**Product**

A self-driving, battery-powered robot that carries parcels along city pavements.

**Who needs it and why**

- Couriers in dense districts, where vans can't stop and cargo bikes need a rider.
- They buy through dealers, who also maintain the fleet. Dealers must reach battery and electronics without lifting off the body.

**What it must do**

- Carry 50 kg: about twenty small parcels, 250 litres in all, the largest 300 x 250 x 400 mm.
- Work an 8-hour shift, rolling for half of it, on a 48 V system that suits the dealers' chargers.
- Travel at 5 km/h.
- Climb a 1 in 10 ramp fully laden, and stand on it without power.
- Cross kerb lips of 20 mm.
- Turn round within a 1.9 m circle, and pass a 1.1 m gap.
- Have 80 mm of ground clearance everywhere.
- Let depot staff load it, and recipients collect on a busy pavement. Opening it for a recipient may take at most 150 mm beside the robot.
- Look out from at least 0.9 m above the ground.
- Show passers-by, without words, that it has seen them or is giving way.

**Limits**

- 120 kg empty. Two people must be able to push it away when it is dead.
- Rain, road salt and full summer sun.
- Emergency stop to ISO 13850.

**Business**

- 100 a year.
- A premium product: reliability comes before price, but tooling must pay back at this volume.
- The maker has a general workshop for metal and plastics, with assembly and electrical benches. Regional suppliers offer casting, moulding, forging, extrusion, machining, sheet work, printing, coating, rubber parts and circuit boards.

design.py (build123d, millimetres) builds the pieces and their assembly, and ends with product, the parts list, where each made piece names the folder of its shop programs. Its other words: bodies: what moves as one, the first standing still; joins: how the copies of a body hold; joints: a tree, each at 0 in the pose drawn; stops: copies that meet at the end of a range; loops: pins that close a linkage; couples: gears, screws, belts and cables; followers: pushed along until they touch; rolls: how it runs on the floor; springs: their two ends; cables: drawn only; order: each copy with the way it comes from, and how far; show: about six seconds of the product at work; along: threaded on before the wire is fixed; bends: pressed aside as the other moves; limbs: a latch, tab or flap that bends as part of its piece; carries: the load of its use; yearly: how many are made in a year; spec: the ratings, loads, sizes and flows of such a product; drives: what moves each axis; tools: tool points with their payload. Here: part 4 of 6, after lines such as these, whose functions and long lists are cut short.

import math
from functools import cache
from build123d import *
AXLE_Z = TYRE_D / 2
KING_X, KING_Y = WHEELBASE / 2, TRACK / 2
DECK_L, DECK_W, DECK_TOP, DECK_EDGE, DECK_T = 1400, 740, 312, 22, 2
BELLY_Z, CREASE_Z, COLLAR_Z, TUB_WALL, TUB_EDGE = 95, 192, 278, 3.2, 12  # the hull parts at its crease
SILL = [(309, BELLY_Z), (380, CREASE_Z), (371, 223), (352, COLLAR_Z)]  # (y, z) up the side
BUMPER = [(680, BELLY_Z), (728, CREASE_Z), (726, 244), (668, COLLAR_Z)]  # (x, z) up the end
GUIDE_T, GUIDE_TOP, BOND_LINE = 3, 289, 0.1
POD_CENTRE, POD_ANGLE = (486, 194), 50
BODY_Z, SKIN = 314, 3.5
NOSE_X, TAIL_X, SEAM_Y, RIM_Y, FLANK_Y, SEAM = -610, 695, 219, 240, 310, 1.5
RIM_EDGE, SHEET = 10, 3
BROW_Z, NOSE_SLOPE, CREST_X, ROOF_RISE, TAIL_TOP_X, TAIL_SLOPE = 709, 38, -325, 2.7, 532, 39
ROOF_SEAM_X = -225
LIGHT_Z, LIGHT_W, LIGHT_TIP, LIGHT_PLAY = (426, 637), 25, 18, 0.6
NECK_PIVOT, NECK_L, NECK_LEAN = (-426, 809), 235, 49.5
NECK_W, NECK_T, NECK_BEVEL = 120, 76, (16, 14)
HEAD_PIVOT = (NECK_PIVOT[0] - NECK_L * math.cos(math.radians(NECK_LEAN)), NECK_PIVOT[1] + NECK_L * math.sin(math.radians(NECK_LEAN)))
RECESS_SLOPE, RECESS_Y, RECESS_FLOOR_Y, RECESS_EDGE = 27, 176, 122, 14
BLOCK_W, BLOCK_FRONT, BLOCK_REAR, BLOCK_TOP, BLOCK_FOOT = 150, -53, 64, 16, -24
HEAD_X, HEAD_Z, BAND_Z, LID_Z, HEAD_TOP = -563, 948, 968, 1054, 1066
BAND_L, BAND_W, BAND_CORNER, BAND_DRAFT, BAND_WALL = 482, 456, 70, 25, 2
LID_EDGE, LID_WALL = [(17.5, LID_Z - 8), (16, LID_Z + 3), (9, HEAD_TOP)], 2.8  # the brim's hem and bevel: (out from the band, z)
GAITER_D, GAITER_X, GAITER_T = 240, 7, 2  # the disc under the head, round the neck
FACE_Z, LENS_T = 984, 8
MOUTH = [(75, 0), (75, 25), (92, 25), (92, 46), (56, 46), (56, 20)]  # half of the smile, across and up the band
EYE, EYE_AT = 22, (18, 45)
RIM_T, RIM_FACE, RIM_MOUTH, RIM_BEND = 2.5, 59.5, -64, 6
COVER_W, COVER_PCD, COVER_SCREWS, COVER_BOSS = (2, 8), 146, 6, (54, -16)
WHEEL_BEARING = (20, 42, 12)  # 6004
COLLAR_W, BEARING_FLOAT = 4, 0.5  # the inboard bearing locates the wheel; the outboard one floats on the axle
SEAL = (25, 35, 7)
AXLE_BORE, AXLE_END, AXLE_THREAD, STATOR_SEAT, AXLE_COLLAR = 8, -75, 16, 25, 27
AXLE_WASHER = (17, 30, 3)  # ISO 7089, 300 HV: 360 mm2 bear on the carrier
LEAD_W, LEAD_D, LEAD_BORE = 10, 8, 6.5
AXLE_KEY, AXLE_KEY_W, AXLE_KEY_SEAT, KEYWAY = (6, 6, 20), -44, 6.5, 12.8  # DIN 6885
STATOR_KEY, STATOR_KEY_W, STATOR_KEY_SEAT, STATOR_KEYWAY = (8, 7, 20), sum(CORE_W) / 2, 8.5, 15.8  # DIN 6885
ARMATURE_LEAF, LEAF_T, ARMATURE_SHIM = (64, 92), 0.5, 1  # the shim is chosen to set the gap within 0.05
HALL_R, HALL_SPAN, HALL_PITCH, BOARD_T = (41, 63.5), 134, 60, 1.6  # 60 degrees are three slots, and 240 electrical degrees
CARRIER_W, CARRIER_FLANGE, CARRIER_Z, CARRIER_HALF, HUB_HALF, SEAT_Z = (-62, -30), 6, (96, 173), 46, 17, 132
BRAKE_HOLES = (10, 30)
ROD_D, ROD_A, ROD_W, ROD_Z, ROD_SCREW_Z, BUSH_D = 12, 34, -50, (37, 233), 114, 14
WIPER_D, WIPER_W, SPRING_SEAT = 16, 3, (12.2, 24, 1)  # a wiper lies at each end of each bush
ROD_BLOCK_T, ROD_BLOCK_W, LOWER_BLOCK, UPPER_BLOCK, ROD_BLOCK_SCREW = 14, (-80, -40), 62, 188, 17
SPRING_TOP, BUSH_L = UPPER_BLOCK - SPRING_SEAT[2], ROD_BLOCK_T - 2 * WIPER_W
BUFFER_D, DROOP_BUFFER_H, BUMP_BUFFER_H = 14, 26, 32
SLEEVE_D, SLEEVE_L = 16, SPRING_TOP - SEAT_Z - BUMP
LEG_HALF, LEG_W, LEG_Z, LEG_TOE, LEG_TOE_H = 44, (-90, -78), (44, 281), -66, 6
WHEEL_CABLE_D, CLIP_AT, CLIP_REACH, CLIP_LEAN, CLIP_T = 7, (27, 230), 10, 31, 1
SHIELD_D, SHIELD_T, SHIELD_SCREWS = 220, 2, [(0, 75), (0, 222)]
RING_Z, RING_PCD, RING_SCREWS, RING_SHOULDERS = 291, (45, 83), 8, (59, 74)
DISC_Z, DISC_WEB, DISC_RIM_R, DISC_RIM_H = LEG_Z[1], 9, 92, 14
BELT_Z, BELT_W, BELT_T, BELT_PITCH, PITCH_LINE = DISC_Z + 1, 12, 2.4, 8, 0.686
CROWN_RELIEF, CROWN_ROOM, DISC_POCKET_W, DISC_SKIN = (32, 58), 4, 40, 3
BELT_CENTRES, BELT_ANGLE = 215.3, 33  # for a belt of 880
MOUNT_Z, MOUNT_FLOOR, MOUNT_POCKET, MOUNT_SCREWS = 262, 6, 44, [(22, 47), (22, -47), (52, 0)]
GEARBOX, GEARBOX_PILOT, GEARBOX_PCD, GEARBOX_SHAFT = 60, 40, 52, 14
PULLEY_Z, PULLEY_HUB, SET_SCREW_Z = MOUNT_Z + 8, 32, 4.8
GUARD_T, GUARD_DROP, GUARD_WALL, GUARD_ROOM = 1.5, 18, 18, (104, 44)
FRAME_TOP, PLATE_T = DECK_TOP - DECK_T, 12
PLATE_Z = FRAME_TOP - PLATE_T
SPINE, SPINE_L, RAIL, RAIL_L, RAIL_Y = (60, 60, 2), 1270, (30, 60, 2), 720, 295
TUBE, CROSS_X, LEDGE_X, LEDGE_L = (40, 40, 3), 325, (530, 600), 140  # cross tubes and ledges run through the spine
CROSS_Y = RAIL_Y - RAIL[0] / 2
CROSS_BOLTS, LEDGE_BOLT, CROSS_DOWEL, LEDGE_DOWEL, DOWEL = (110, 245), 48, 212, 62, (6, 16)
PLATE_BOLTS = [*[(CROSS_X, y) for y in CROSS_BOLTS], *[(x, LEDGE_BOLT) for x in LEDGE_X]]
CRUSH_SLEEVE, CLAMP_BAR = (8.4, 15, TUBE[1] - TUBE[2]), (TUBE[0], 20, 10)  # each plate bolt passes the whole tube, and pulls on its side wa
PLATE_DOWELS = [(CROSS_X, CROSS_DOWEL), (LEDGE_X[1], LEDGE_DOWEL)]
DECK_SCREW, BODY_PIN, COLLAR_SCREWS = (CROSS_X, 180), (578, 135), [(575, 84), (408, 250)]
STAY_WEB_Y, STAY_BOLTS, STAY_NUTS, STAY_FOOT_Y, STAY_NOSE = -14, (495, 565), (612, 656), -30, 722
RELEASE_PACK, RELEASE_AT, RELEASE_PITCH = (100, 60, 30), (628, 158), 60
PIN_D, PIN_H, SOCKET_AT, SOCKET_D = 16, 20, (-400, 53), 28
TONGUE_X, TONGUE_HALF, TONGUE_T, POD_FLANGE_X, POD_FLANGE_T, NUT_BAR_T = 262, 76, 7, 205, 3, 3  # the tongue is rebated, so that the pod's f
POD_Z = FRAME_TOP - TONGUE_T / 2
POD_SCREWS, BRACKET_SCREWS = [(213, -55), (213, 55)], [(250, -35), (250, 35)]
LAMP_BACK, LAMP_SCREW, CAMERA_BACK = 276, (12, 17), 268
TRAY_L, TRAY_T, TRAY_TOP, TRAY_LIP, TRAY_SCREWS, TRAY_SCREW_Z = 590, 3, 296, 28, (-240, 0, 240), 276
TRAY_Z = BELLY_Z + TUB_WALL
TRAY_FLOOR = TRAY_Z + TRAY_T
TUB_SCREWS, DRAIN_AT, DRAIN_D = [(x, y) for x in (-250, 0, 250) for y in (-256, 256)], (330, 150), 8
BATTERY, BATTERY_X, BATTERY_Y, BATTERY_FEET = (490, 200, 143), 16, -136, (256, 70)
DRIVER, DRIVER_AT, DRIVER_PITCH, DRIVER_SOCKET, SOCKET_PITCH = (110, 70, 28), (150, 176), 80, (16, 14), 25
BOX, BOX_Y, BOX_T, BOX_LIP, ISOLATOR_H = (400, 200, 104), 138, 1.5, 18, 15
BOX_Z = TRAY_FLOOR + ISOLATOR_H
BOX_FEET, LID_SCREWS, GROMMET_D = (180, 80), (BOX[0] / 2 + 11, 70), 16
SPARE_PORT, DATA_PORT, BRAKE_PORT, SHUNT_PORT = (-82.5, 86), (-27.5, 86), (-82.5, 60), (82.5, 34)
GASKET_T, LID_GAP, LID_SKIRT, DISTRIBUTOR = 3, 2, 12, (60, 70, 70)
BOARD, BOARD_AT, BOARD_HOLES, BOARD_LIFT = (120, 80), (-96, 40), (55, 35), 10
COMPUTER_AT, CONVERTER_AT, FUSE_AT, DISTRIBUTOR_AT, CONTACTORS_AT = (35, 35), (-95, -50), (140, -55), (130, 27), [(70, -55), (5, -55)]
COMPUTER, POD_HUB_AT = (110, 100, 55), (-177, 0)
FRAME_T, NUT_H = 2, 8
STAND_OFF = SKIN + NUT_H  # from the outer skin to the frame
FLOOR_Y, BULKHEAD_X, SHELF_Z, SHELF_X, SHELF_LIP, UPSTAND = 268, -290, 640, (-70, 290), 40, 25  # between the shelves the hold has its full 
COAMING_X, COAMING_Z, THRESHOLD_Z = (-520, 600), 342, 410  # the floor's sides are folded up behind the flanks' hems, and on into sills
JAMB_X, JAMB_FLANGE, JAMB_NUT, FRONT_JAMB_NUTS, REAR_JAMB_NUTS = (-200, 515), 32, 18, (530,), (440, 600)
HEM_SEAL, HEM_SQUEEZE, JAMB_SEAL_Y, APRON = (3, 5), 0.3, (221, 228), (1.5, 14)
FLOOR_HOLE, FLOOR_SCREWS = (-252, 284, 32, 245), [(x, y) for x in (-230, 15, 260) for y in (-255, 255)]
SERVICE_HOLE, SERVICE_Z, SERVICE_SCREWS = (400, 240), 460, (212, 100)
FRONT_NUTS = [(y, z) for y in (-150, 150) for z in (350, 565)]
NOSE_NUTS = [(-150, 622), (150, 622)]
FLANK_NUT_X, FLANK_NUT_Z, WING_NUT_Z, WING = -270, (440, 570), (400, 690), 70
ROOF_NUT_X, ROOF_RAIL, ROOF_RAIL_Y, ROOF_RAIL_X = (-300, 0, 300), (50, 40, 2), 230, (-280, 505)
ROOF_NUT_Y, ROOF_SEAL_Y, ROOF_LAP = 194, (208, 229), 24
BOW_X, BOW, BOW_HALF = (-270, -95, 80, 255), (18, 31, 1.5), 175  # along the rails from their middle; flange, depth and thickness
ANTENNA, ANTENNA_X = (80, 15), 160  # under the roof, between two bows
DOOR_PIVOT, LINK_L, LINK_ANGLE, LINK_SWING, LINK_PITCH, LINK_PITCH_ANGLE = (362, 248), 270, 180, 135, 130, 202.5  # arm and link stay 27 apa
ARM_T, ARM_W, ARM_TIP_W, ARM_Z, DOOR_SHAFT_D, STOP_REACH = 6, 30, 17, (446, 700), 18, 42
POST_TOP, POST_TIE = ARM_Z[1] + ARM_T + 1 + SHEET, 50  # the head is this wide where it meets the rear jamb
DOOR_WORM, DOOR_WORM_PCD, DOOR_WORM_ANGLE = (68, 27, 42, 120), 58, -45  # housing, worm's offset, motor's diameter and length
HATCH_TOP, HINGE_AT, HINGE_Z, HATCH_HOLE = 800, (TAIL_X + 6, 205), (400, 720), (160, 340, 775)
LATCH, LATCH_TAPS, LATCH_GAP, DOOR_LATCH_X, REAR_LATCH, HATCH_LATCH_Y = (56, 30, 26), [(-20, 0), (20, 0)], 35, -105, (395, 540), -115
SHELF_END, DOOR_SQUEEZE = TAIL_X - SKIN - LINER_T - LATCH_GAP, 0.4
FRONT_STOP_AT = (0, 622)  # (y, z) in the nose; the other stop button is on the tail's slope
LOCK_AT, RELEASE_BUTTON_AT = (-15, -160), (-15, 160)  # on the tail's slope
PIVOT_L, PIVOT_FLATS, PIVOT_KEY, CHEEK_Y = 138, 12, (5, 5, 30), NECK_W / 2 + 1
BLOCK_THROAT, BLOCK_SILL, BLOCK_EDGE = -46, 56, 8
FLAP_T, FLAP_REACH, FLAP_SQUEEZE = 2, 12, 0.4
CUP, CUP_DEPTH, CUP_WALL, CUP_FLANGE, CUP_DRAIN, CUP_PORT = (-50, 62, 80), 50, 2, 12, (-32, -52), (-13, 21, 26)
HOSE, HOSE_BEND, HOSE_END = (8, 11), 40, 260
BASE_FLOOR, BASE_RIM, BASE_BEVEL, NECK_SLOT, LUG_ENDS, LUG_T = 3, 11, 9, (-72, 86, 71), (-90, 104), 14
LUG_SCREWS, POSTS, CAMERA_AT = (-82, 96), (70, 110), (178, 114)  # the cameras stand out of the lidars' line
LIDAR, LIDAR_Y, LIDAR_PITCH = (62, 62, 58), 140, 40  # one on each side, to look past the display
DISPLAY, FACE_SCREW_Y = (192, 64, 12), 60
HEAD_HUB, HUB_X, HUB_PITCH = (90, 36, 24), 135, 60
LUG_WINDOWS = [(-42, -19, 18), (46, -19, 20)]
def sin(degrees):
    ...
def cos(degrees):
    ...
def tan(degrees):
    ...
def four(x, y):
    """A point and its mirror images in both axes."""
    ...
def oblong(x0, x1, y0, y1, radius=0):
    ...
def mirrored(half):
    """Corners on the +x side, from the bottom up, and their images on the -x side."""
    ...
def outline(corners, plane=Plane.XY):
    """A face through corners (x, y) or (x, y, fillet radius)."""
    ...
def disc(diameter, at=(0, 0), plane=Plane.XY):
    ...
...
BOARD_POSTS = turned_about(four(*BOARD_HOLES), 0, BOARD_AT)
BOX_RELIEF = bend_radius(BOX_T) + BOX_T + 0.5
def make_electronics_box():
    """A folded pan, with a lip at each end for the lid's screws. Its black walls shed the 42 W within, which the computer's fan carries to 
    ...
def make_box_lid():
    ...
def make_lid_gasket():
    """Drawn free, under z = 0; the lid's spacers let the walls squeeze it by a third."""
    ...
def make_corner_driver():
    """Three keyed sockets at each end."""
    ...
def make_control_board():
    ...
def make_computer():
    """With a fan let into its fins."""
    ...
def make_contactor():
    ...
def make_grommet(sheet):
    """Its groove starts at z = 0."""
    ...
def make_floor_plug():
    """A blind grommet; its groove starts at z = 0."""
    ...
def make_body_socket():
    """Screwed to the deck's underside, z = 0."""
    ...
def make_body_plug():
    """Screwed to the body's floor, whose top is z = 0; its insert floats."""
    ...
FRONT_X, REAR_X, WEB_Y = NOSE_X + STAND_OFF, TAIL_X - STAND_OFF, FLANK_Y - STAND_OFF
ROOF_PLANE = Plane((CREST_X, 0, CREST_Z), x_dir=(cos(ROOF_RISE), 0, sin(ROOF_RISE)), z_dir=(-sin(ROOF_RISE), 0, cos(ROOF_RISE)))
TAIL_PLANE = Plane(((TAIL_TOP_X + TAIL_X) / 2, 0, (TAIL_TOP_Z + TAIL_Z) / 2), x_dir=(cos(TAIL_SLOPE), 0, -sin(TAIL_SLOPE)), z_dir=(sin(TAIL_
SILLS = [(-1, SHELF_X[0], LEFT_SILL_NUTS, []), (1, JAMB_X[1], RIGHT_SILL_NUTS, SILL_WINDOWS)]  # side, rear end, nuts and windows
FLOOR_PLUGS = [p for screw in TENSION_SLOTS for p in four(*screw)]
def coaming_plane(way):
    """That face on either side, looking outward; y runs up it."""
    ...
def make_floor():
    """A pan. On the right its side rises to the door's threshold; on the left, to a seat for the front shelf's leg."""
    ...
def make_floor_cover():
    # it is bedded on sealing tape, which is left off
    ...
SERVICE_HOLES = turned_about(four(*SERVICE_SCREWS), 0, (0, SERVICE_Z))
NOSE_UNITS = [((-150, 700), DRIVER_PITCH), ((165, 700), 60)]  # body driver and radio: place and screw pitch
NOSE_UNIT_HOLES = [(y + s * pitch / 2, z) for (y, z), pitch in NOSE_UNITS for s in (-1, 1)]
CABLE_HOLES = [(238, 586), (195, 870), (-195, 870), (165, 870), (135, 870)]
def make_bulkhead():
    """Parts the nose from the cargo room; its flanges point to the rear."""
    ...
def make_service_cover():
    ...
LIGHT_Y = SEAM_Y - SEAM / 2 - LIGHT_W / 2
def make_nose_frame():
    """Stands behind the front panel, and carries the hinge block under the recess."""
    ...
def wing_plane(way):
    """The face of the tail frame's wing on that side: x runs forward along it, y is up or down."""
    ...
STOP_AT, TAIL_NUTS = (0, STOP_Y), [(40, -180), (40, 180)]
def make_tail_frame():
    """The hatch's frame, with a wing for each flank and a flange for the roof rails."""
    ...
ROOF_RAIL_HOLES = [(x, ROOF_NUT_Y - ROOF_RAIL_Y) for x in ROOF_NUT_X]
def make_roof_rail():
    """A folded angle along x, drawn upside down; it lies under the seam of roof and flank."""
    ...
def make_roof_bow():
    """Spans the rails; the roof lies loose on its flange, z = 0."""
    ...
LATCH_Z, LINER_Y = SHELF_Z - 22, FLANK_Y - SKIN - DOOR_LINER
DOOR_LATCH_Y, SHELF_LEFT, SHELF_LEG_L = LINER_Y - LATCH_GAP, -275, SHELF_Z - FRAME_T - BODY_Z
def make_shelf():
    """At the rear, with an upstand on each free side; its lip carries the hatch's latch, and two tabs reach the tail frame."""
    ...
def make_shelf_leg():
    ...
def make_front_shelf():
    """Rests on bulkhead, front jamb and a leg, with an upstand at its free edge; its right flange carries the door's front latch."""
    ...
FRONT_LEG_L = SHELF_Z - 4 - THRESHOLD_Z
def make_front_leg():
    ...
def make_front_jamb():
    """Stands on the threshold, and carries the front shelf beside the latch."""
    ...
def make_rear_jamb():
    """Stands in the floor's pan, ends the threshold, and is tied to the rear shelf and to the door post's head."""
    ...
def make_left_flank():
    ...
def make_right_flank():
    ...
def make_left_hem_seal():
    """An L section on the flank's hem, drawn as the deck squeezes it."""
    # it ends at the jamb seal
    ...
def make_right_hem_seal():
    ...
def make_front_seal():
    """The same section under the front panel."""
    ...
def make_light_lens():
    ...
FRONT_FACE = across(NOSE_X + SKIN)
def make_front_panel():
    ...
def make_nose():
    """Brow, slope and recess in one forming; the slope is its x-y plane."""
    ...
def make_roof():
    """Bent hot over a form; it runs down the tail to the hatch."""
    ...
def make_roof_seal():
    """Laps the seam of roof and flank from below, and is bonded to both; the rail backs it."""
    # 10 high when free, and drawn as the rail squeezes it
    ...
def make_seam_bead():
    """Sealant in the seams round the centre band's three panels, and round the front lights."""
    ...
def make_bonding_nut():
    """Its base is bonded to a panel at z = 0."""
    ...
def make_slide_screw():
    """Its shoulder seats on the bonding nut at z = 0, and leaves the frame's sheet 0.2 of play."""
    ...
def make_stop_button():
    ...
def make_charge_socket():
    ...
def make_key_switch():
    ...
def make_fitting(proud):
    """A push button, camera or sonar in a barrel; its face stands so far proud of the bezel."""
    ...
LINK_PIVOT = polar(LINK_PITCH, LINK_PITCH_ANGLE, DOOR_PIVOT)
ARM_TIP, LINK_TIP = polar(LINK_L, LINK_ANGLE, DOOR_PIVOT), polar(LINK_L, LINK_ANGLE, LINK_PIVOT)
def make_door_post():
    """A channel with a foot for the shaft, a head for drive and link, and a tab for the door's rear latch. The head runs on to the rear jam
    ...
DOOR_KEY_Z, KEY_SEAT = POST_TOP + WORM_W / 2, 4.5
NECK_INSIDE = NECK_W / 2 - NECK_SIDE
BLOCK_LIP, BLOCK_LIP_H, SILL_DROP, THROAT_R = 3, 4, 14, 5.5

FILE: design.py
@cache
def make_neck_flap():
    """A rubber lip on the block's sill. It lies against the neck's back at every angle, and keeps fingers and rain out of the gap."""
    tip = turned_about([(NECK_T / 2 - FLAP_SQUEEZE, FLAP_REACH)], 90 - NECK_LEAN - RECESS_SLOPE)[0]
    with BuildPart() as flap:
        fold([tip, (BLOCK_SILL, -SILL_DROP), (BLOCK_REAR, -SILL_DROP)], FLAP_T, side(0), 0.5 - CHEEK_Y, CHEEK_Y - 0.5)
    return flap.part


CUP_MOUTH, CUP_DRAFT = oblong(CUP[0], CUP[1], -CUP[2], CUP[2], 12), 4
CUP_BACK = Plane((CUP[1] + CUP_WALL, 0, 0), x_dir=(0, 1, 0), z_dir=(1, 0, 0))


@cache
def cup_form(wall):
    with BuildPart() as form:
        extrude(outline(inset(CUP_MOUTH, -wall)), amount=CUP_DEPTH + wall, taper=CUP_DRAFT)
        fillet(form.faces().sort_by(Axis.Z)[-1].edges(), 4 + wall)
    return form.part


@cache
def make_drain_cup():
    """Closes the nose under the neck; drawn upside down. Rain leaves at its lowest edge, and the cables rise to a hole at its highest."""
    with BuildPart() as cup:
        add(cup_form(CUP_WALL))
        extrude(outline(inset([corner[:2] for corner in CUP_MOUTH], -CUP_FLANGE)), amount=CUP_WALL)
        add(cup_form(0), mode=Mode.SUBTRACT)
        holes(level(CUP_DEPTH + CUP_WALL), flipped([CUP_DRAIN]), GROMMET_D, CUP_WALL)
        holes(CUP_BACK, [(-CUP_PORT[0], CUP_PORT[1])], CUP_PORT[2], 10)
    return cup.part


@cache
def make_drain_hose():
    """Down through floor and deck, to end high over a hole in the tub."""
    with BuildPart() as hose:
        with BuildLine() as path:
            FilletPolyline(HOSE_TOP, HOSE_KNEE, (*HOSE_AT, HOSE_END), radius=HOSE_BEND)
        mouth = Plane(HOSE_TOP, z_dir=CUP_PLANE.z_dir)
        sweep(disc(HOSE[1], plane=mouth) - disc(HOSE[0], plane=mouth), path.line)
    return hose.part


# ================================================================ head: about its upright middle line
HEAD_FLOOR, PIVOT_X = HEAD_Z + BASE_FLOOR, HEAD_PIVOT[0] - HEAD_X
LID_UNDER = HEAD_TOP - LID_WALL
FACE_PLANE = Plane((-BAND_L / 2 + (LID_Z - FACE_Z) * tan(BAND_DRAFT), 0, FACE_Z), x_dir=(0, -1, 0), z_dir=(-cos(BAND_DRAFT), 0, -sin(BAND_DRAFT)))
FACE_BACK = LENS_T + DISPLAY[2]
FACE_FOOT_X = FACE_PLANE.origin.X + (FACE_Z - HEAD_FLOOR) * tan(BAND_DRAFT) + FACE_BACK / cos(BAND_DRAFT)
BASE_PLAN = head_plan(BAND_Z - 3, 0, 12)
BASE_POCKET = [(x, y, 11) for x, y, _ in inset(BASE_PLAN, BASE_RIM)]
BASE_SLOT = oblong(PIVOT_X + NECK_SLOT[0], PIVOT_X + NECK_SLOT[1], -NECK_SLOT[2], NECK_SLOT[2], 6)
LUG_HOLES = [(PIVOT_X + x, y * (CHEEK_Y + LUG_T / 2)) for y in (-1, 1) for x in LUG_SCREWS]
CAMERAS = [((x * CAMERA_AT[0], y * CAMERA_AT[1]), 90 - 90 * x) for x, y in four(1, 1)]
CAMERA_HOLES = [p for at, angle in CAMERAS for p in turned_about([(0, -9), (0, 9)], angle, at)]
FACE_FOOT_HOLES = [(FACE_FOOT_X + 20, y) for y in (-FACE_SCREW_Y, FACE_SCREW_Y)]
LIDAR_HOLES = four(LIDAR_PITCH / 2, LIDAR_Y)
HUB_HOLES = [(HUB_X, way * HUB_PITCH / 2) for way in (-1, 1)]
POST_HOLES = four(*POSTS)
BASE_SCREWS = {5: LUG_HOLES, 4: POST_HOLES + FACE_FOOT_HOLES + LIDAR_HOLES + HUB_HOLES, 3: CAMERA_HOLES}


@cache
def make_head_base():
    with BuildPart() as base:
        extrude(outline(BASE_PLAN, level(HEAD_Z)), amount=BAND_Z - HEAD_Z)
        chamfer(base.faces().sort_by(Axis.Z)[0].edges(), BASE_BEVEL)
        extrude(outline(BASE_POCKET, level(HEAD_FLOOR)), amount=20, mode=Mode.SUBTRACT)
        extrude(outline(BASE_SLOT, level(HEAD_Z)), amount=BASE_FLOOR, mode=Mode.SUBTRACT)
        for size, points in BASE_SCREWS.items():
            holes(level(HEAD_FLOOR), points, CLEARANCE[size], BASE_FLOOR)
    return base.part


@cache
def make_head_gaiter():
    """One half of a rubber disc that closes the base round the neck; its slit tongue gives way as the head tilts."""
    (x0, x1), (bevel_y, bevel_t) = (GAITER_X - GAITER_D, GAITER_X + GAITER_D), NECK_BEVEL
    middle, half, y = (HEAD_PIVOT[1] - HEAD_Z + GAITER_T / 2) / tan(NECK_LEAN), NECK_T / 2 / sin(NECK_LEAN), NECK_W / 2 + 0.3
    flat = half - bevel_t / sin(NECK_LEAN)
    round_neck = [(middle - half, 0), (middle - half, y - bevel_y), (middle - flat, y - 1.5), (NECK_SLOT[0], y - 1.5), (NECK_SLOT[0], y), (middle + flat, y), (middle + half, y - bevel_y), (middle + half, 0)]
    with BuildPart() as gaiter:
        extrude(outline([*round_neck, (x1, 0), (x1, GAITER_D), (x0, GAITER_D), (x0, 0)]), amount=GAITER_T)
        extrude(disc(GAITER_D, (GAITER_X, 0)), amount=GAITER_T, mode=Mode.INTERSECT)
        holes(level(GAITER_T), [(x, CHEEK_Y + LUG_T / 2) for x in LUG_SCREWS], 11, GAITER_T)
    return gaiter.part


LUG_FOOT = HEAD_FLOOR - HEAD_PIVOT[1]
LUG_OUTLINE = [(LUG_ENDS[0], LUG_FOOT), (LUG_ENDS[1], LUG_FOOT), (LUG_ENDS[1], LUG_FOOT + 16, 3), (12, 16, 10), (-12, 16, 10), (LUG_ENDS[0], LUG_FOOT + 16, 3)]
LUG_TAPS, LUG_TAP = [(x, LUG_T / 2) for x in LUG_SCREWS], 11
LUG_EYE = oblong(-7.55, 7.55, -PIVOT_FLATS / 2 - 0.02, PIVOT_FLATS / 2 + 0.02, 2.6)


@cache
def make_head_lug():
    """Takes the upper shaft's flats; drawn flat, about the pivot."""
    with BuildPart() as lug:
        extrude(outline(LUG_OUTLINE), amount=LUG_T)
        extrude(outline(LUG_EYE), amount=LUG_T, mode=Mode.SUBTRACT)
        for x, y, diameter in LUG_WINDOWS:
            holes(level(LUG_T), [(x, y)], diameter, LUG_T)
        tapped(side(LUG_FOOT), LUG_TAPS, 5, LUG_TAP)
    return lug.part


@cache
def band_form(wall):
    with BuildPart() as form:
        loft([outline(head_plan(z, wall / cos(BAND_DRAFT), 14 - wall), level(z)) for z in (BAND_Z + wall, LID_UNDER + 10)])
        fillet(form.faces().sort_by(Axis.Z)[0].edges(), 3.5 - wall)
    return form.part


BAND_OPENING = inset(BASE_POCKET, -0.5)
FACE_MOUTH = [(x, y, 2) for x, y in mirrored(MOUTH)]
FACE_EYE = oblong(-EYE / 2, EYE / 2, -EYE / 2, EYE / 2, 2)
FACE_WINDOWS = [inset(w, -0.25) for w in (FACE_MOUTH, *[turned_about(FACE_EYE, 0, (s * EYE_AT[0], EYE_AT[1])) for s in (-1, 1)])]


@cache
def make_head_band():
    """Smoked polycarbonate, through which lidars and cameras look."""
    with BuildPart() as band:
        add(band_form(0))
        add(band_form(BAND_WALL), mode=Mode.SUBTRACT)
        split(bisect_by=level(LID_UNDER - 0.3), keep=Keep.BOTTOM)
        extrude(outline(BAND_OPENING, level(BAND_Z)), amount=BAND_WALL + 0.5, mode=Mode.SUBTRACT)
        extrude([outline(w, FACE_PLANE) for w in FACE_WINDOWS], amount=-5, mode=Mode.SUBTRACT)
    return band.part


@cache
def lid_form(wall):
    with BuildPart() as form:
        edge = inset([(0, LID_Z - 8), *LID_EDGE, (0, HEAD_TOP)], [0, wall, wall, wall, 0])[1:4]
        loft([outline(head_plan(LID_Z, -out, 7 + out), level(z)) for out, z, _ in edge], ruled=True)
        fillet(form.faces().sort_by(Axis.Z)[-1].edges(), 4.5 - wall)
    return form.part


@cache
def make_head_lid():
    with BuildPart() as lid:
        add(lid_form(0))
        add(lid_form(LID_WALL), mode=Mode.SUBTRACT)
        split(bisect_by=level(LID_Z))
        countersunk(level(HEAD_TOP), POST_HOLES, 4, LID_WALL)
    return lid.part


POST_D, POST_L, POST_TAP = 10, LID_UNDER - HEAD_FLOOR, 12


@cache
def make_lid_post():
    with BuildPart() as post:
        extrude(disc(POST_D), amount=POST_L)
        tapped(level(POST_L), [(0, 0)], 4, POST_TAP)
        tapped(underside(0), [(0, 0)], 4, POST_TAP)
    return post.part


@cache
def make_mouth_lens():
    """The lenses pipe the display's light out through the band."""
    with BuildPart() as lens:
        extrude(outline(FACE_MOUTH), amount=-LENS_T)
    return lens.part


@cache
def make_eye_lens():
    with BuildPart() as lens:
        extrude(outline(FACE_EYE), amount=-LENS_T)
    return lens.part


DISPLAY_UP = 28
DISPLAY_HOLES = [(s * FACE_SCREW_Y, DISPLAY_UP) for s in (-1, 1)]


@cache
def make_face_bracket():
    top = FACE_PLANE.from_local_coords((0, DISPLAY_UP + 12, -FACE_BACK))
    with BuildPart() as bracket:
        fold([(top.X, top.Z), (FACE_FOOT_X, HEAD_FLOOR), (FACE_FOOT_X + 30, HEAD_FLOOR)], FRAME_T, side(0), -FACE_SCREW_Y - 12, FACE_SCREW_Y + 12)
        holes(FACE_PLANE.offset(-FACE_BACK), DISPLAY_HOLES, CLEARANCE[4], FRAME_T)
        holes(level(HEAD_FLOOR + FRAME_T), FACE_FOOT_HOLES, CLINCH_HOLE[4], FRAME_T)
    return bracket.part


@cache
def make_head_camera():
    """On a foot; it looks along +x."""
    with BuildPart() as camera:
        extrude(outline(oblong(-8, 8, -15, 15, 3)), amount=72)
        extrude(disc(16, (0, 57), across(8)), amount=20)
        holes(underside(0), [(0, -9), (0, 9)], 3, 8)
    return camera.part


@cache
def make_lidar():
    with BuildPart() as lidar:
        add(make_case(*LIDAR, LIDAR_PITCH))
        revolve(lathe([(0, LIDAR[2]), (26, LIDAR[2]), (26, 98, 18), (0, 98)]), Axis.Z)
    return lidar.part


# ================================================================ places
def toward(point, way):
    """At point, with z along way: a screw's head is on that side."""
    return Plane(point, z_dir=way).location


def over(frames, points, z, down=False):
    """A place at each (x, y) of each frame; turned over if down."""
    return [f * Pos(x, y, z) * Rot(180 * down, 0, 0) for f in frames for x, y in points]


def heading(x, y):
    return Rot(0, 0, math.degrees(math.atan2(y, x)))


X, Y, Z = Vector(1, 0, 0), Vector(0, 1, 0), Vector(0, 0, 1)
WORLD, MIDDLE, HALF_TURN = [Location()], [(0, 0)], [Location(), Rot(0, 0, 180)]
CORNERS, CORNER_NAMES = four(1, 1), ["right rear", "right front", "left front", "left rear"]
KINGS = [Pos(sx * KING_X, sy * KING_Y) * Rot(0, 0, 90 - 90 * sy) for sx, sy in CORNERS]
HUBS = [king * Pos(0, 0, AXLE_Z) * Rot(-90, 0, 0) for king in KINGS]
BLOCKS = [king * Pos(0, 0, z) * Rot(0, turn, 0) for king in KINGS for z, turn in ((LOWER_BLOCK, 0), (UPPER_BLOCK, 180))]
BELTS = [Pos(sx * KING_X, sy * KING_Y) * heading(-sx * cos(BELT_ANGLE), -sy * sin(BELT_ANGLE)) for sx, sy in CORNERS]
MOTORS = [belt * Pos(BELT_CENTRES, 0) for belt in BELTS]
PODS = [Pos(sx * POD_CENTRE[0], sy * POD_CENTRE[1], POD_Z) * heading(sx * cos(POD_ANGLE), sy * sin(POD_ANGLE)) for sx, sy in CORNERS]
TABS = [pod * Rot(0, 0, angle) * Pos(back, 0) for pod in PODS for angle, back in POD_TABS]
DRIVERS = [Plane((sx * DRIVER_AT[0], sy * (TRAY_Y - TRAY_T), DRIVER_AT[1]), x_dir=X, z_dir=-sy * Y).location for sx, sy in CORNERS]
BOX_AT, HEAD = Pos(0, BOX_Y, BOX_Z), Pos(HEAD_X, 0, 0)
NOSE_UNITS_AT = [Plane((BULKHEAD_X - FRAME_T, y, z), x_dir=Y, z_dir=-X).location for (y, z), _ in NOSE_UNITS]
UNDER_ROOF = ROOF_PLANE.location * Pos(sum(ROOF_RAIL_X) / 2 - CREST_X, 0, -SKIN)
ROOF_RAILS = [UNDER_ROOF * turn * Pos(0, ROOF_RAIL_Y, -NUT_H) for turn in HALF_TURN]
FLANK_NUTS = [place for way in (-1, 1) for place in (*[toward((FLANK_NUT_X, way * (FLANK_Y - SKIN), z), -way * Y) for z in FLANK_NUT_Z],
                                                     *over([wing_plane(way).location], [(WING - 18, way * z) for z in WING_NUT_Z], NUT_H, True))]
SILL_NUTS = [over([coaming_plane(way).location], [(-way * x, up) for x, up in nuts], NUT_H, True) for way, _, nuts, _ in SILLS]
JAMB_NUTS = [toward((x + JAMB_NUT, FLANK_Y - SKIN, z), -Y) for x, nuts in zip(JAMB_X, (FRONT_JAMB_NUTS, REAR_JAMB_NUTS)) for z in nuts]
# (panel, place, thickness of the frame) for each bonding nut: first those that clamp their panel, then those that let it slide
FIXED_NUTS = [(panel, place, sheet) for panel, places, sheet in (
    ("Left flank", FLANK_NUTS[:4], FRAME_T), ("Right flank", FLANK_NUTS[4:], FRAME_T), ("Roof", over([TAIL_PLANE.location], TAIL_NUTS, -SKIN, True), FRAME_T),
    ("Nose", over([FRONT_FACE.location], NOSE_NUTS, 0), SHEET), ("Front panel", over([FRONT_FACE.location], FRONT_NUTS, 0), SHEET)) for place in places]
SLIDING_NUTS = [(panel, place, FRAME_T) for panel, places in (
    ("Left flank", SILL_NUTS[0]), ("Right flank", SILL_NUTS[1] + JAMB_NUTS), ("Roof", over(ROOF_RAILS, ROOF_RAIL_HOLES, NUT_H, True))) for place in places]
BOLTS_AT = [(sx * x, sy * y) for sx, sy in CORNERS for x, y in PLATE_BOLTS]
TUBE_FOOT, SEAL_FOOT = PLATE_Z - TUBE[1], DECK_TOP - HEM_SQUEEZE
LAMPS = [tab for k, tab in enumerate(TABS) if k % 3 != 1]
LIGHTS = [across(NOSE_X).location * Pos(way * LIGHT_Y, sum(LIGHT_Z) / 2) * Rot(0, 0, 90 - 90 * way) for way in (-1, 1)]
FRONT_STOP = toward((NOSE_X, *FRONT_STOP_AT), -X)
LATCHES = [Plane((DOOR_LATCH_X, DOOR_LATCH_Y, LATCH_Z), x_dir=X, z_dir=Y).location, Plane((SHELF_END, HATCH_LATCH_Y, LATCH_Z), x_dir=Y, z_dir=X).location,
           Plane((REAR_LATCH[0], DOOR_LATCH_Y, REAR_LATCH[1]), x_dir=Z, z_dir=Y).location]
CLIPS = [king * Plane((sx * sy * CLIP_AT[0], LEG_W[0], CLIP_AT[1]), x_dir=(sx * sy * cos(CLIP_LEAN), 0, -sin(CLIP_LEAN)), z_dir=-Y).location for king, (sx, sy) in zip(KINGS, CORNERS)]
RELEASE = Plane((RELEASE_AT[0], STAY_WEB_Y + FRAME_T, RELEASE_AT[1]), x_dir=X, z_dir=Y).location
BOX_GROMMETS = [(-1, SHUNT_PORT), *[(way, port) for way in (-1, 1) for port in END_PORTS]]
DOOR_PINS = [toward((*ARM_TIP, ARM_Z[0] + ARM_T), Z), toward((*ARM_TIP, ARM_Z[1]), -Z), toward((*LINK_TIP, ARM_Z[1]), -Z), toward((*LINK_PIVOT, ARM_Z[1] + ARM_T), Z)]
DOOR_AXIS = Pos(*DOOR_PIVOT)
DOOR_DRIVE = DOOR_AXIS * Pos(0, 0, POST_TOP) * Rot(0, 0, DOOR_WORM_ANGLE)
NECK_WAY = Vector(-cos(NECK_LEAN), 0, sin(NECK_LEAN))
PIVOTS = [Vector(x, 0, z) for x, z in (NECK_PIVOT, HEAD_PIVOT)]
NECK = Plane(PIVOTS[0], x_dir=NECK_WAY, z_dir=NECK_WAY.cross(Y)).location
SHAFTS = [Plane(PIVOTS[0], x_dir=BLOCK_PLANE.z_dir, z_dir=Y).location, Plane(PIVOTS[1], x_dir=Z, z_dir=-Y).location]
WORMS, ENCODERS = ([Plane(pivot + Y * (wall * way * NECK_INSIDE), x_dir=NECK_WAY * way, z_dir=Y * (-wall * way)).location for pivot, way in zip(PIVOTS, (1, -1))] for wall in (1, -1))
FACE = HEAD * FACE_PLANE.location
GUIDE_SEAT = Pos(0, 0, BOND_LINE) * Rot(0.25, 0, 0)  # the bond line opens toward the collar's rounded edge
KEYED = across(KEY_SEAT).location * Rot(0, 0, 90)

if __name__ == "__main__":
    assembly = Compound(children=[
        Pos(0, 0, SPINE_Z) * make_spine(),  # Spine-1
        *[p * Pos(0, RAIL_Y, FRAME_TOP - RAIL[1] / 2) * make_side_rail() for p in HALF_TURN],  # Side rail
        *[p * Pos(CROSS_X, 0, CROSS_Z) * Rot(0, 0, 90) * make_cross_tube() for p in HALF_TURN],  # Cross tube
        *[p * Pos(x, 0, CROSS_Z) * Rot(0, 0, 90) * make_ledge() for p in HALF_TURN for x in LEDGE_X],  # Ledge
        *[p * make_flanged(6, RIVET_NUT_D, 12, 13, 1) for p in [turn * toward((x, CROSS_Y, TRAY_SCREW_Z), -Y) for turn in HALF_TURN for x in TRAY_SCREWS] + over(WORLD, SPINE_HOLES, STAY_TOP + 1, True)],  # Rivet nut
        *[p * make_corner_plate_a() for p in HALF_TURN],  # Corner plate A
        *[p * make_corner_plate_b() for p in HALF_TURN[::-1]],  # Corner plate B
        *[p * make_ring(*CRUSH_SLEEVE) for p in over(WORLD, BOLTS_AT, TUBE_FOOT)],  # Crush sleeve
        *[p * make_clamp_bar() for p in over(WORLD, BOLTS_AT, TUBE_FOOT - CLAMP_BAR[2] / 2)],  # Clamp bar
        *[p * make_screw(4762, 8, 60) for p in over(WORLD, BOLTS_AT, TUBE_FOOT - CLAMP_BAR[2], True)],  # Plate bolt
        *[p * make_rod(*DOWEL) for p in over(WORLD, [(sx * x, sy * y) for sx, sy in CORNERS for x, y in PLATE_DOWELS], FRAME_TOP - DOWEL[1] - 0.5)],  # Plate dowel

        *[p * Pos(0, 0, RING_Z) * make_steering_ring(True) for p in KINGS],  # Steering ring outer
        *[p * Pos(0, 0, RING_Z) * make_steering_ring(False) for p in KINGS],  # Steering ring inner
        *[p * make_screw(10642, 4, 16) for p in over(KINGS, OUTER_RING_HOLES, FRAME_TOP)],  # Ring screw
        *[p * make_steering_disc() for p in KINGS],  # Steering disc
        *[p * make_screw(10642, 4, 16) for p in over(KINGS, INNER_RING_HOLES, DISC_Z + CROWN_ROOM, True)],  # Disc screw
        *[p * make_motor_mount() for p in MOTORS],  # Motor mount
        *[p * make_screw(7380, 6, 20) for p in over(MOTORS, MOUNT_SCREWS, FRAME_TOP - SLOT_SUNK)],  # Mount screw
        *[p * make_steering_gearmotor() for p in over(MOTORS, MIDDLE, MOUNT_Z)],  # Steering gearmotor
        *[p * make_steering_output() for p in over(MOTORS, MIDDLE, MOUNT_Z)],  # Steering output
        *[p * make_screw(7380, 5, 16) for p in over(MOTORS, GEARBOX_HOLES, MOUNT_Z + MOUNT_FLOOR)],  # Gearbox screw
        *[p * make_pulley() for p in over(MOTORS, MIDDLE, PULLEY_Z)],  # Pulley
        *[p * toward((0, -GEARBOX_SHAFT / 2 - 8, PULLEY_Z + SET_SCREW_Z), -Y) * make_set_screw(5, 8) for p in MOTORS],  # Set screw
        *[p * make_belt() for p in over(BELTS, MIDDLE, BELT_Z)],  # Belt
        *[p * make_belt_guard() for p in BELTS],  # Belt guard
        *[p * make_ring(4.3, 8, GUARD_DROP) for p in over(BELTS, GUARD_POSTS, PLATE_Z, True)],  # Guard spacer

        *[p * make_screw(7380, 4, 25) for p in over(BELTS, GUARD_POSTS, GUARD_Z, True)],  # Guard screw

        *[p * make_leg() for p in KINGS],  # Leg
        *[p * make_screw(10642, 6, 20) for p in over(KINGS, LEG_TOPS, DISC_FLOOR)],  # Leg screw
        *[p * make_cable_clip() for p in CLIPS],  # Cable clip
        *[p * Pos(0, 0, 2 * CLIP_T) * make_screw(7380, 4, 10) for p in CLIPS],  # Clip screw
        *[p * side(LEG_W[1] + SHIELD_T).location * Pos(0, AXLE_Z) * make_shield() for p in KINGS],  # Shield
        *[p * toward((a, LEG_W[1] + SHIELD_T, z), Y) * make_screw(7380, 4, 10) for p in KINGS for a, z in SHIELD_SCREWS],  # Shield screw
        *[p * make_rod_block() for p in BLOCKS],  # Rod block
        *[p * toward((a, LEG_W[0], z), -Y) * make_screw(10642, 6, 20) for p in KINGS for a, z in LEG_HOLES],  # Block screw
        *[p * Pos(0, ROD_W) * make_buffer(DROOP_BUFFER_H) for p in BLOCKS[::2]],  # Droop buffer
        *[p * Pos(0, ROD_W) * make_buffer(BUMP_BUFFER_H) for p in BLOCKS[1::2]],  # Bump buffer
        *[p * make_rod(ROD_D - 0.01, ROD_Z[1] - ROD_Z[0]) for p in over(KINGS, RODS, ROD_Z[0])],  # Guide rod
        *[p * toward((a, CARRIER_W[0], z), -Y) * make_set_screw(4, 6) for p in KINGS for a, z in ROD_SCREWS],  # Rod screw
        *[p * make_ring(ROD_D - 0.05, SLEEVE_D, SLEEVE_L) for p in over(KINGS, RODS, SEAT_Z)],  # Stop sleeve
        *[p * make_spring() for p in over(KINGS, RODS, SEAT_Z)],  # Spring
        *[p * make_carrier() for p in KINGS],  # Carrier
        *[p * make_ring(ROD_D + 0.05, BUSH_D + 0.03, BUSH_L) for p in over(BLOCKS, RODS, WIPER_W - ROD_BLOCK_T)],  # Guide bush
        *[p * make_ring(ROD_D - 0.2, WIPER_D + 0.04, WIPER_W) for block in BLOCKS for z in (-WIPER_W, -ROD_BLOCK_T) for p in over([block], RODS, z)],  # Rod wiper
        *[p * make_ring(*SPRING_SEAT) for p in over(KINGS, RODS, SPRING_TOP)],  # Spring seat

        *[p * make_axle() for p in HUBS],  # Axle
        *[p * across(AXLE_KEY_SEAT).location * Pos(0, AXLE_KEY_W) * Rot(0, 0, 90) * make_key(*AXLE_KEY) for p in HUBS],  # Axle key
        *[p * make_ring(*AXLE_WASHER) for p in over(HUBS, MIDDLE, CARRIER_W[0], True)],  # Axle washer
        *[p * make_nut(AXLE_THREAD, 24, 8) for p in over(HUBS, MIDDLE, CARRIER_W[0] - AXLE_WASHER[2], True)],  # Axle nut
        *[p * make_axle_spacer() for p in over(HUBS, MIDDLE, CARRIER_W[1])],  # Axle spacer
        *[p * across(AXLE_BORE / 2 + 0.2).location * Pos(0, LEAD_W) * make_ring(LEAD_BORE, LEAD_D - 0.04, 9) for p in HUBS],  # Lead bush
        *[p * across(STATOR_KEY_SEAT).location * Pos(0, STATOR_KEY_W) * Rot(0, 0, 90) * make_key(*STATOR_KEY) for p in HUBS],  # Stator key
        *[p * make_stator() for p in HUBS],  # Stator
        *[p * make_hall_board() for p in over(HUBS, MIDDLE, HALL_W, True)],  # Hall board
        *[p * Rot(0, 0, angle) * make_hall_sensor() for p in HUBS for angle in HALL_ANGLES],  # Hall sensor
        *[p * Pos(0, 0, w) * make_ring(WHEEL_BEARING[0], 27, WHEEL_BEARING[2]) for p in HUBS for w in (INNER_BEARING_W, OUTER_BEARING_W)],  # Wheel bearing inner
        *[p * Pos(0, 0, w) * make_outer_ring(27, *WHEEL_BEARING[1:]) for p in HUBS for w in (INNER_BEARING_W, OUTER_BEARING_W)],  # Wheel bearing outer
        *[p * make_magnet_ring() for p in HUBS],  # Magnet ring
        *[p * make_motor_shell() for p in HUBS],  # Motor shell
        *[p * make_motor_cover() for p in HUBS],  # Motor cover
        *[p * make_circlip() for p in over(HUBS, MIDDLE, COLLAR_W)],  # Circlip
        *[p * make_screw(7380, 4, 12) for p in over(HUBS, COVER_HOLES, COVER_W[0], True)],  # Cover screw
        *[p * make_ring(SEAL[0], SEAL[1] + 0.04, SEAL[2]) for p in over(HUBS, MIDDLE, COVER_BOSS[1])],  # Lip seal
        *[p * make_brake_armature() for p in HUBS],  # Brake armature
        *[p * make_armature_spring() for p in HUBS],  # Armature spring
        *[p * make_ring(4.1, 8, ARMATURE_SHIM) for p in over(HUBS, ARMATURE_HOLES, LEAF_W + LEAF_T)],  # Armature shim
        *[p * make_screw(7380, 4, 8) for p in over(HUBS, ARMATURE_HOLES, LEAF_W, True)],  # Armature screw
        *[p * make_brake_magnet() for p in HUBS],  # Brake magnet
        *[p * make_brake_seal() for p in HUBS],  # Brake seal
        *[p * make_screw(4762, 5, 14) for p in over(HUBS, four(*BRAKE_HOLES), CARRIER_W[1] - CARRIER_FLANGE, True)],  # Brake screw
        *[p * make_rim() for p in over(HUBS, MIDDLE, RIM_FACE - RIM_T, True)],  # Rim
        *[p * make_screw(7380, 6, 12) for p in over(HUBS, WHEEL_HOLES, RIM_FACE)],  # Wheel bolt
        *[p * make_tyre() for p in HUBS],  # Tyre
        *[p * make_wheel_cap() for p in over(HUBS, MIDDLE, RIM_FACE)],  # Wheel cap

        Pos() * make_tray(),  # Tray-1
        *[p * toward((x, TRAY_Y - TRAY_T, TRAY_SCREW_Z), -Y) * make_screw(7380, 6, 16) for p in HALF_TURN for x in TRAY_SCREWS],  # Tray screw
        *[p * make_flanged(5, CLINCH_HOLE[5], 0.9, 8.7, 2) for p in over(WORLD, TUB_SCREWS, TRAY_FLOOR) + over(WORLD, STAY_SCREWS, TRAY_Z + FRAME_T)],  # Tub nut
        *[p * make_rod(6, 16) for p in over(WORLD, BATTERY_STUDS, TRAY_Z)],  # Battery stud
        *[p * make_rod(5, 10) for p in over(WORLD, ISOLATORS_AT, TRAY_Z)],  # Isolator stud
        *[p * make_corner_driver() for p in DRIVERS],  # Corner driver
        *[p * make_screw(7380, 4, 10) for p in over(DRIVERS, [(-DRIVER_PITCH / 2, 0), (DRIVER_PITCH / 2, 0)], -TRAY_T, True)],  # Driver screw
        Pos(BATTERY_X, BATTERY_Y, TRAY_FLOOR) * make_battery(),  # Battery-1
        *[p * make_lock_nut() for p in over(WORLD, BATTERY_STUDS, TRAY_FLOOR + 4)],  # Battery nut
        *[p * make_ring(5, 20, ISOLATOR_H) for p in over(WORLD, ISOLATORS_AT, TRAY_FLOOR)],  # Isolator
        BOX_AT * make_electronics_box(),  # Electronics box-1
        *[p * make_screw(7380, 5, 8) for p in over([BOX_AT], four(*BOX_FEET), BOX_T)],  # Box screw
        *[p * make_flanged(4, CLINCH_HOLE[4], 0.9, 7.9, 2) for p in over([BOX_AT], four(*LID_SCREWS), BOX[2] - BOX_T, True)],  # Lid nut
        *[BOX_AT * toward((way * (BOX[0] / 2 - BOX_T), y, z), way * X) * make_grommet(BOX_T) for way, (y, z) in BOX_GROMMETS],  # Grommet
        *[p * make_bar(BOX_RELIEF, BOX_RELIEF, BOX[2]) for p in over([BOX_AT], four((BOX[0] - BOX_RELIEF) / 2, (BOX[1] - BOX_RELIEF) / 2), 0)],  # Corner bead
        *[p * make_ring(3, 4.2, BOARD_LIFT) for p in over([BOX_AT], BOARD_POSTS, 0)],  # Board standoff
        BOX_AT * Pos(*BOARD_AT, BOARD_LIFT) * make_control_board(),  # Control board-1
        *[p * make_screw(7380, 3, 6) for p in over([BOX_AT], BOARD_POSTS, BOARD_LIFT + BOARD_T)],  # Board screw
        BOX_AT * Pos(*COMPUTER_AT, BOX_T) * make_computer(),  # Computer-1
        BOX_AT * Pos(*POD_HUB_AT, BOX_T) * Rot(0, 0, 90) * make_case(*HEAD_HUB, HUB_PITCH),  # Pod hub-1
        BOX_AT * Pos(*CONVERTER_AT, BOX_T) * make_case(115, 65, 35, BOX_UNITS[1][1], fins=9),  # Converter-1
        BOX_AT * Pos(*FUSE_AT, BOX_T) * make_case(60, 24, 26, BOX_UNITS[2][1]),  # Fuse block-1
        BOX_AT * Pos(*DISTRIBUTOR_AT, BOX_T) * make_case(*DISTRIBUTOR, BOX_UNITS[3][1]),  # Distributor-1
        *[p * make_contactor() for p in over([BOX_AT], CONTACTORS_AT, BOX_T)],  # Contactor
        *[p * make_screw(7380, 4, 8) for p in over([BOX_AT], UNIT_HOLES, 0, True)],  # Unit screw
        BOX_AT * Pos(0, 0, BOX[2] + LID_GAP) * make_box_lid(),  # Box lid-1
        BOX_AT * Pos(0, 0, BOX[2] + LID_GAP) * make_lid_gasket(),  # Lid gasket-1
        *[p * make_ring(4.3, 8, LID_GAP) for p in over([BOX_AT], four(*LID_SCREWS), BOX[2])],  # Lid spacer
        *[p * make_screw(7380, 4, 8) for p in over([BOX_AT], four(*LID_SCREWS), BOX[2] + LID_GAP + BOX_T)],  # Lid screw

        Pos() * make_collar(),  # Collar-1
        Pos() * make_hull_seal(),  # Hull seal-1
        *[p * make_bumper_stay() for p in HALF_TURN],  # Bumper stay
        *[p * make_screw(7380, 6, 16) for p in over(WORLD, SPINE_HOLES, STAY_TOP - FRAME_T, True)],  # Stay screw
        RELEASE * make_case(*RELEASE_PACK, RELEASE_PITCH),  # Release pack-1
        HALF_TURN[1] * RELEASE * make_case(*RELEASE_PACK, RELEASE_PITCH, fins=7),  # Shunt regulator-1
        *[p * toward((x, STAY_WEB_Y, z), -Y) * make_screw(7380, 4, 8) for p in HALF_TURN for x, z in RELEASE_HOLES],  # Pack screw
        *[p * make_ring(5.3, 10, PLATE_Z - COLLAR_Z - 0.05) for p in over(WORLD, COLLAR_HOLES, PLATE_Z, True)],  # Collar spacer
        *[p * make_screw(4762, 5, 30) for p in over(WORLD, COLLAR_HOLES, COLLAR_Z - TUB_WALL, True)],  # Collar screw
        *[on_slope(SILL[2:], angle) * GUIDE_SEAT * make_side_guide() for angle in (90, 270)],  # Side guide
        *[on_slope(BUMPER[2:], angle) * GUIDE_SEAT * make_end_guide() for angle in (0, 180)],  # End guide
        Pos() * make_tub(),  # Tub-1
        *[p * make_screw(7380, 5, 10) for p in over(WORLD, TUB_HOLES, BELLY_Z, True)],  # Tub screw
        Pos() * make_deck(),  # Deck-1
        *[p * Pos(0, DECK_W / 2 - DECK_T - 4, DECK_TOP - DECK_EDGE - 3) * make_bar(760, 8, 10) for p in HALF_TURN],  # Side strip
        *[p * Pos(DECK_L / 2 - DECK_T - 4, 0, DECK_TOP - DECK_EDGE - 3) * make_bar(8, 380, 10) for p in HALF_TURN],  # End strip
        Pos(*SOCKET_AT, FRAME_TOP) * make_body_socket(),  # Body socket-1
        *[p * make_screw(7380, 5, 12) for p in over(WORLD, four(*DECK_SCREW), DECK_TOP)],  # Deck screw
        *[p * make_body_pin() for p in over(WORLD, PINS_AT, DECK_TOP)],  # Body pin

        *[p * make_pod_shell() for p in PODS],  # Pod shell
        *[p * Rot(180, 0, 0) * make_pod_lower_shell() for p in PODS],  # Pod lower shell
        *[p * make_nut_bar() for p in over(PODS, MIDDLE, -TONGUE_T / 2 - POD_FLANGE_T - NUT_BAR_T)],  # Nut bar
        *[p * make_screw(7380, 4, 16) for p in over(PODS, POD_SCREWS, TONGUE_T / 2 + POD_FLANGE_T)],  # Pod screw
        *[p * make_pod_window() for p in PODS],  # Pod window
        *[p * make_pod_bracket() for p in PODS],  # Pod bracket
        *[p * make_screw(7380, 4, 8) for p in over(PODS, BRACKET_SCREWS, TONGUE_T / 2 + FRAME_T)],  # Bracket screw
        *[p * make_pod_lamp() for p in LAMPS],  # Pod lamp
        *[p * make_lamp_gasket() for p in LAMPS],  # Lamp gasket
        *[p * make_pod_camera() for p in TABS[1::3]],  # Pod camera
        *[p * toward((-FRAME_T, way * LAMP_SCREW[0], LAMP_SCREW[1]), -X) * make_screw(7380, 3, 6) for p in TABS for way in (-1, 1)],  # Lamp screw

        Pos() * make_floor(),  # Floor-1
        *[p * make_flanged(4, CLINCH_HOLE[4], 0.9, 7.9, 2) for p in over(WORLD, FLOOR_SCREWS, DECK_TOP, True)],  # Floor nut
        *[p * make_floor_plug() for p in over(WORLD, FLOOR_PLUGS, DECK_TOP)],  # Floor plug
        Pos(0, 0, BODY_Z) * make_floor_cover(),  # Floor cover-1
        *[p * make_screw(7380, 4, 8) for p in over(WORLD, FLOOR_SCREWS, BODY_Z + FRAME_T)],  # Floor screw
        Pos() * make_bulkhead(),  # Bulkhead-1
        Pos() * make_nose_frame(),  # Nose frame-1
        Pos() * make_tail_frame(),  # Tail frame-1
        Pos() * make_front_shelf(),  # Front shelf-1
        Plane((SHELF_X[0] - 5, SHELF_LEFT, THRESHOLD_Z + FRONT_LEG_L / 2), x_dir=Z, z_dir=-Y).location * make_front_leg(),  # Front leg-1
        Pos() * make_front_jamb(),  # Front jamb-1
        Pos() * make_rear_jamb(),  # Rear jamb-1
        Pos(SHELF_X[1] + 30, SHELF_LEFT + 6, BODY_Z + SHELF_LEG_L / 2) * Rot(0, -90, 0) * make_shelf_leg(),  # Shelf leg-1
        Pos() * make_shelf(),  # Shelf-1
        Pos() * make_door_post(),  # Door post-1
        *[p * Rot(180, 0, 0) * make_roof_rail() for p in ROOF_RAILS],  # Roof rail
        *[UNDER_ROOF * Pos(x, 0) * make_roof_bow() for x in BOW_X],  # Roof bow
        *[p * make_screw(7380, 8, 14) for p in over(WORLD, BODY_BOLTS, BODY_Z)],  # Body bolt
        Pos(*SOCKET_AT, BODY_Z) * Rot(0, 0, 90) * make_body_plug(),  # Body plug-1
        *[p * make_screw(7380, 3, 6) for p in over(WORLD, SOCKET_SCREWS, DECK_TOP) + over(WORLD, PLUG_SCREWS, DECK_TOP, True)],  # Connector screw
        *[toward((BULKHEAD_X - FRAME_T, y, z), X) * make_grommet(FRAME_T) for y, z in CABLE_HOLES],  # Bulkhead grommet
        *[toward((BULKHEAD_X - FRAME_T, y, z), -X) * make_flanged(4, CLINCH_HOLE[4], 0.9, 7.9, 2) for y, z in SERVICE_HOLES],  # Service nut
        across(BULKHEAD_X).location * Pos(0, SERVICE_Z) * make_service_cover(),  # Service cover-1
        *[toward((BULKHEAD_X + BOX_T, y, z), X) * make_screw(7380, 4, 6) for y, z in SERVICE_HOLES],  # Service screw
        NOSE_UNITS_AT[0] * make_case(*DRIVER, DRIVER_PITCH),  # Body driver-1
        NOSE_UNITS_AT[1] * make_case(90, 60, 24, NOSE_UNITS[1][1]),  # Radio-1
        *[toward((BULKHEAD_X, y, z), X) * make_screw(7380, 4, 8) for y, z in NOSE_UNIT_HOLES],  # Bulkhead screw

        Pos() * make_left_flank(),  # Left flank-1
        Pos() * make_right_flank(),  # Right flank-1
        NOSE_PLANE.location * make_nose(),  # Nose-1
        Pos() * make_front_panel(),  # Front panel-1
        Pos() * make_roof(),  # Roof-1
        Pos() * make_seam_bead(),  # Seam bead-1
        Pos() * make_left_hem_seal(),  # Left hem seal-1
        Pos() * make_right_hem_seal(),  # Right hem seal-1
        Pos() * make_front_seal(),  # Front seal-1
        *[Pos(REAR_X + NUT_H / 2 + 0.25, way * sum(JAMB_SEAL_Y) / 2, SEAL_FOOT) * make_bar(NUT_H + 0.5, JAMB_SEAL_Y[1] - JAMB_SEAL_Y[0], HATCH_TOP + SEAM - SEAL_FOOT) for way in (-1, 1)],  # Jamb seal
        Pos(REAR_X + APRON[0] / 2, 0, SEAL_FOOT) * make_bar(APRON[0], 2 * JAMB_SEAL_Y[0], APRON[1]),  # Tail apron-1
        *[Pos(0, way * sum(ROOF_SEAL_Y) / 2) * make_roof_seal() for way in (-1, 1)],  # Roof seal
        ROOF_PLANE.location * Pos(ROOF_SEAM_X - CREST_X, 0, -STAND_OFF) * make_bar(ROOF_LAP, 2 * ROOF_SEAL_Y[1], NUT_H),  # Nose seal-1
        UNDER_ROOF * Pos(ANTENNA_X, 0, -ANTENNA[1]) * make_rod(*ANTENNA),  # Antenna-1
        *[p * make_bonding_nut() for _, p, _ in FIXED_NUTS + SLIDING_NUTS],  # Bonding nut
        *[p * Pos(0, 0, NUT_H + sheet) * make_screw(7380, 5, 8) for _, p, sheet in FIXED_NUTS],  # Panel screw
        *[p * Pos(0, 0, NUT_H) * make_slide_screw() for _, p, _ in SLIDING_NUTS],  # Slide screw
        *[p * make_light_lens() for p in LIGHTS],  # Light lens
        *[p * Pos(0, 0, 4) * make_bar(20, 170, STAND_OFF - 4) for p in LIGHTS],  # Light bar
        FRONT_FACE.location * Pos(0, 460) * make_rod(50, 20),  # Speaker-1
        *[p * make_stop_button() for p in [*over([TAIL_PLANE.location], [STOP_AT], SHEET - SKIN), FRONT_STOP]],  # Stop button
        TAIL_PLANE.location * Pos(*LOCK_AT, SHEET - SKIN) * make_key_switch(),  # Hatch lock-1
        TAIL_PLANE.location * Pos(*RELEASE_BUTTON_AT, SHEET - SKIN) * make_fitting(3),  # Release button-1
        REAR_FACE.location * Pos(*REAR_HOLES[0]) * make_charge_socket(),  # Charge socket-1
        REAR_FACE.location * Pos(*REAR_HOLES[1]) * make_key_switch(),  # Key switch-1
        REAR_FACE.location * Pos(*REAR_HOLES[2]) * make_fitting(2),  # Rear camera-1
        REAR_FACE.location * Pos(*REAR_HOLES[3]) * make_fitting(0.5),  # Rear sonar-1
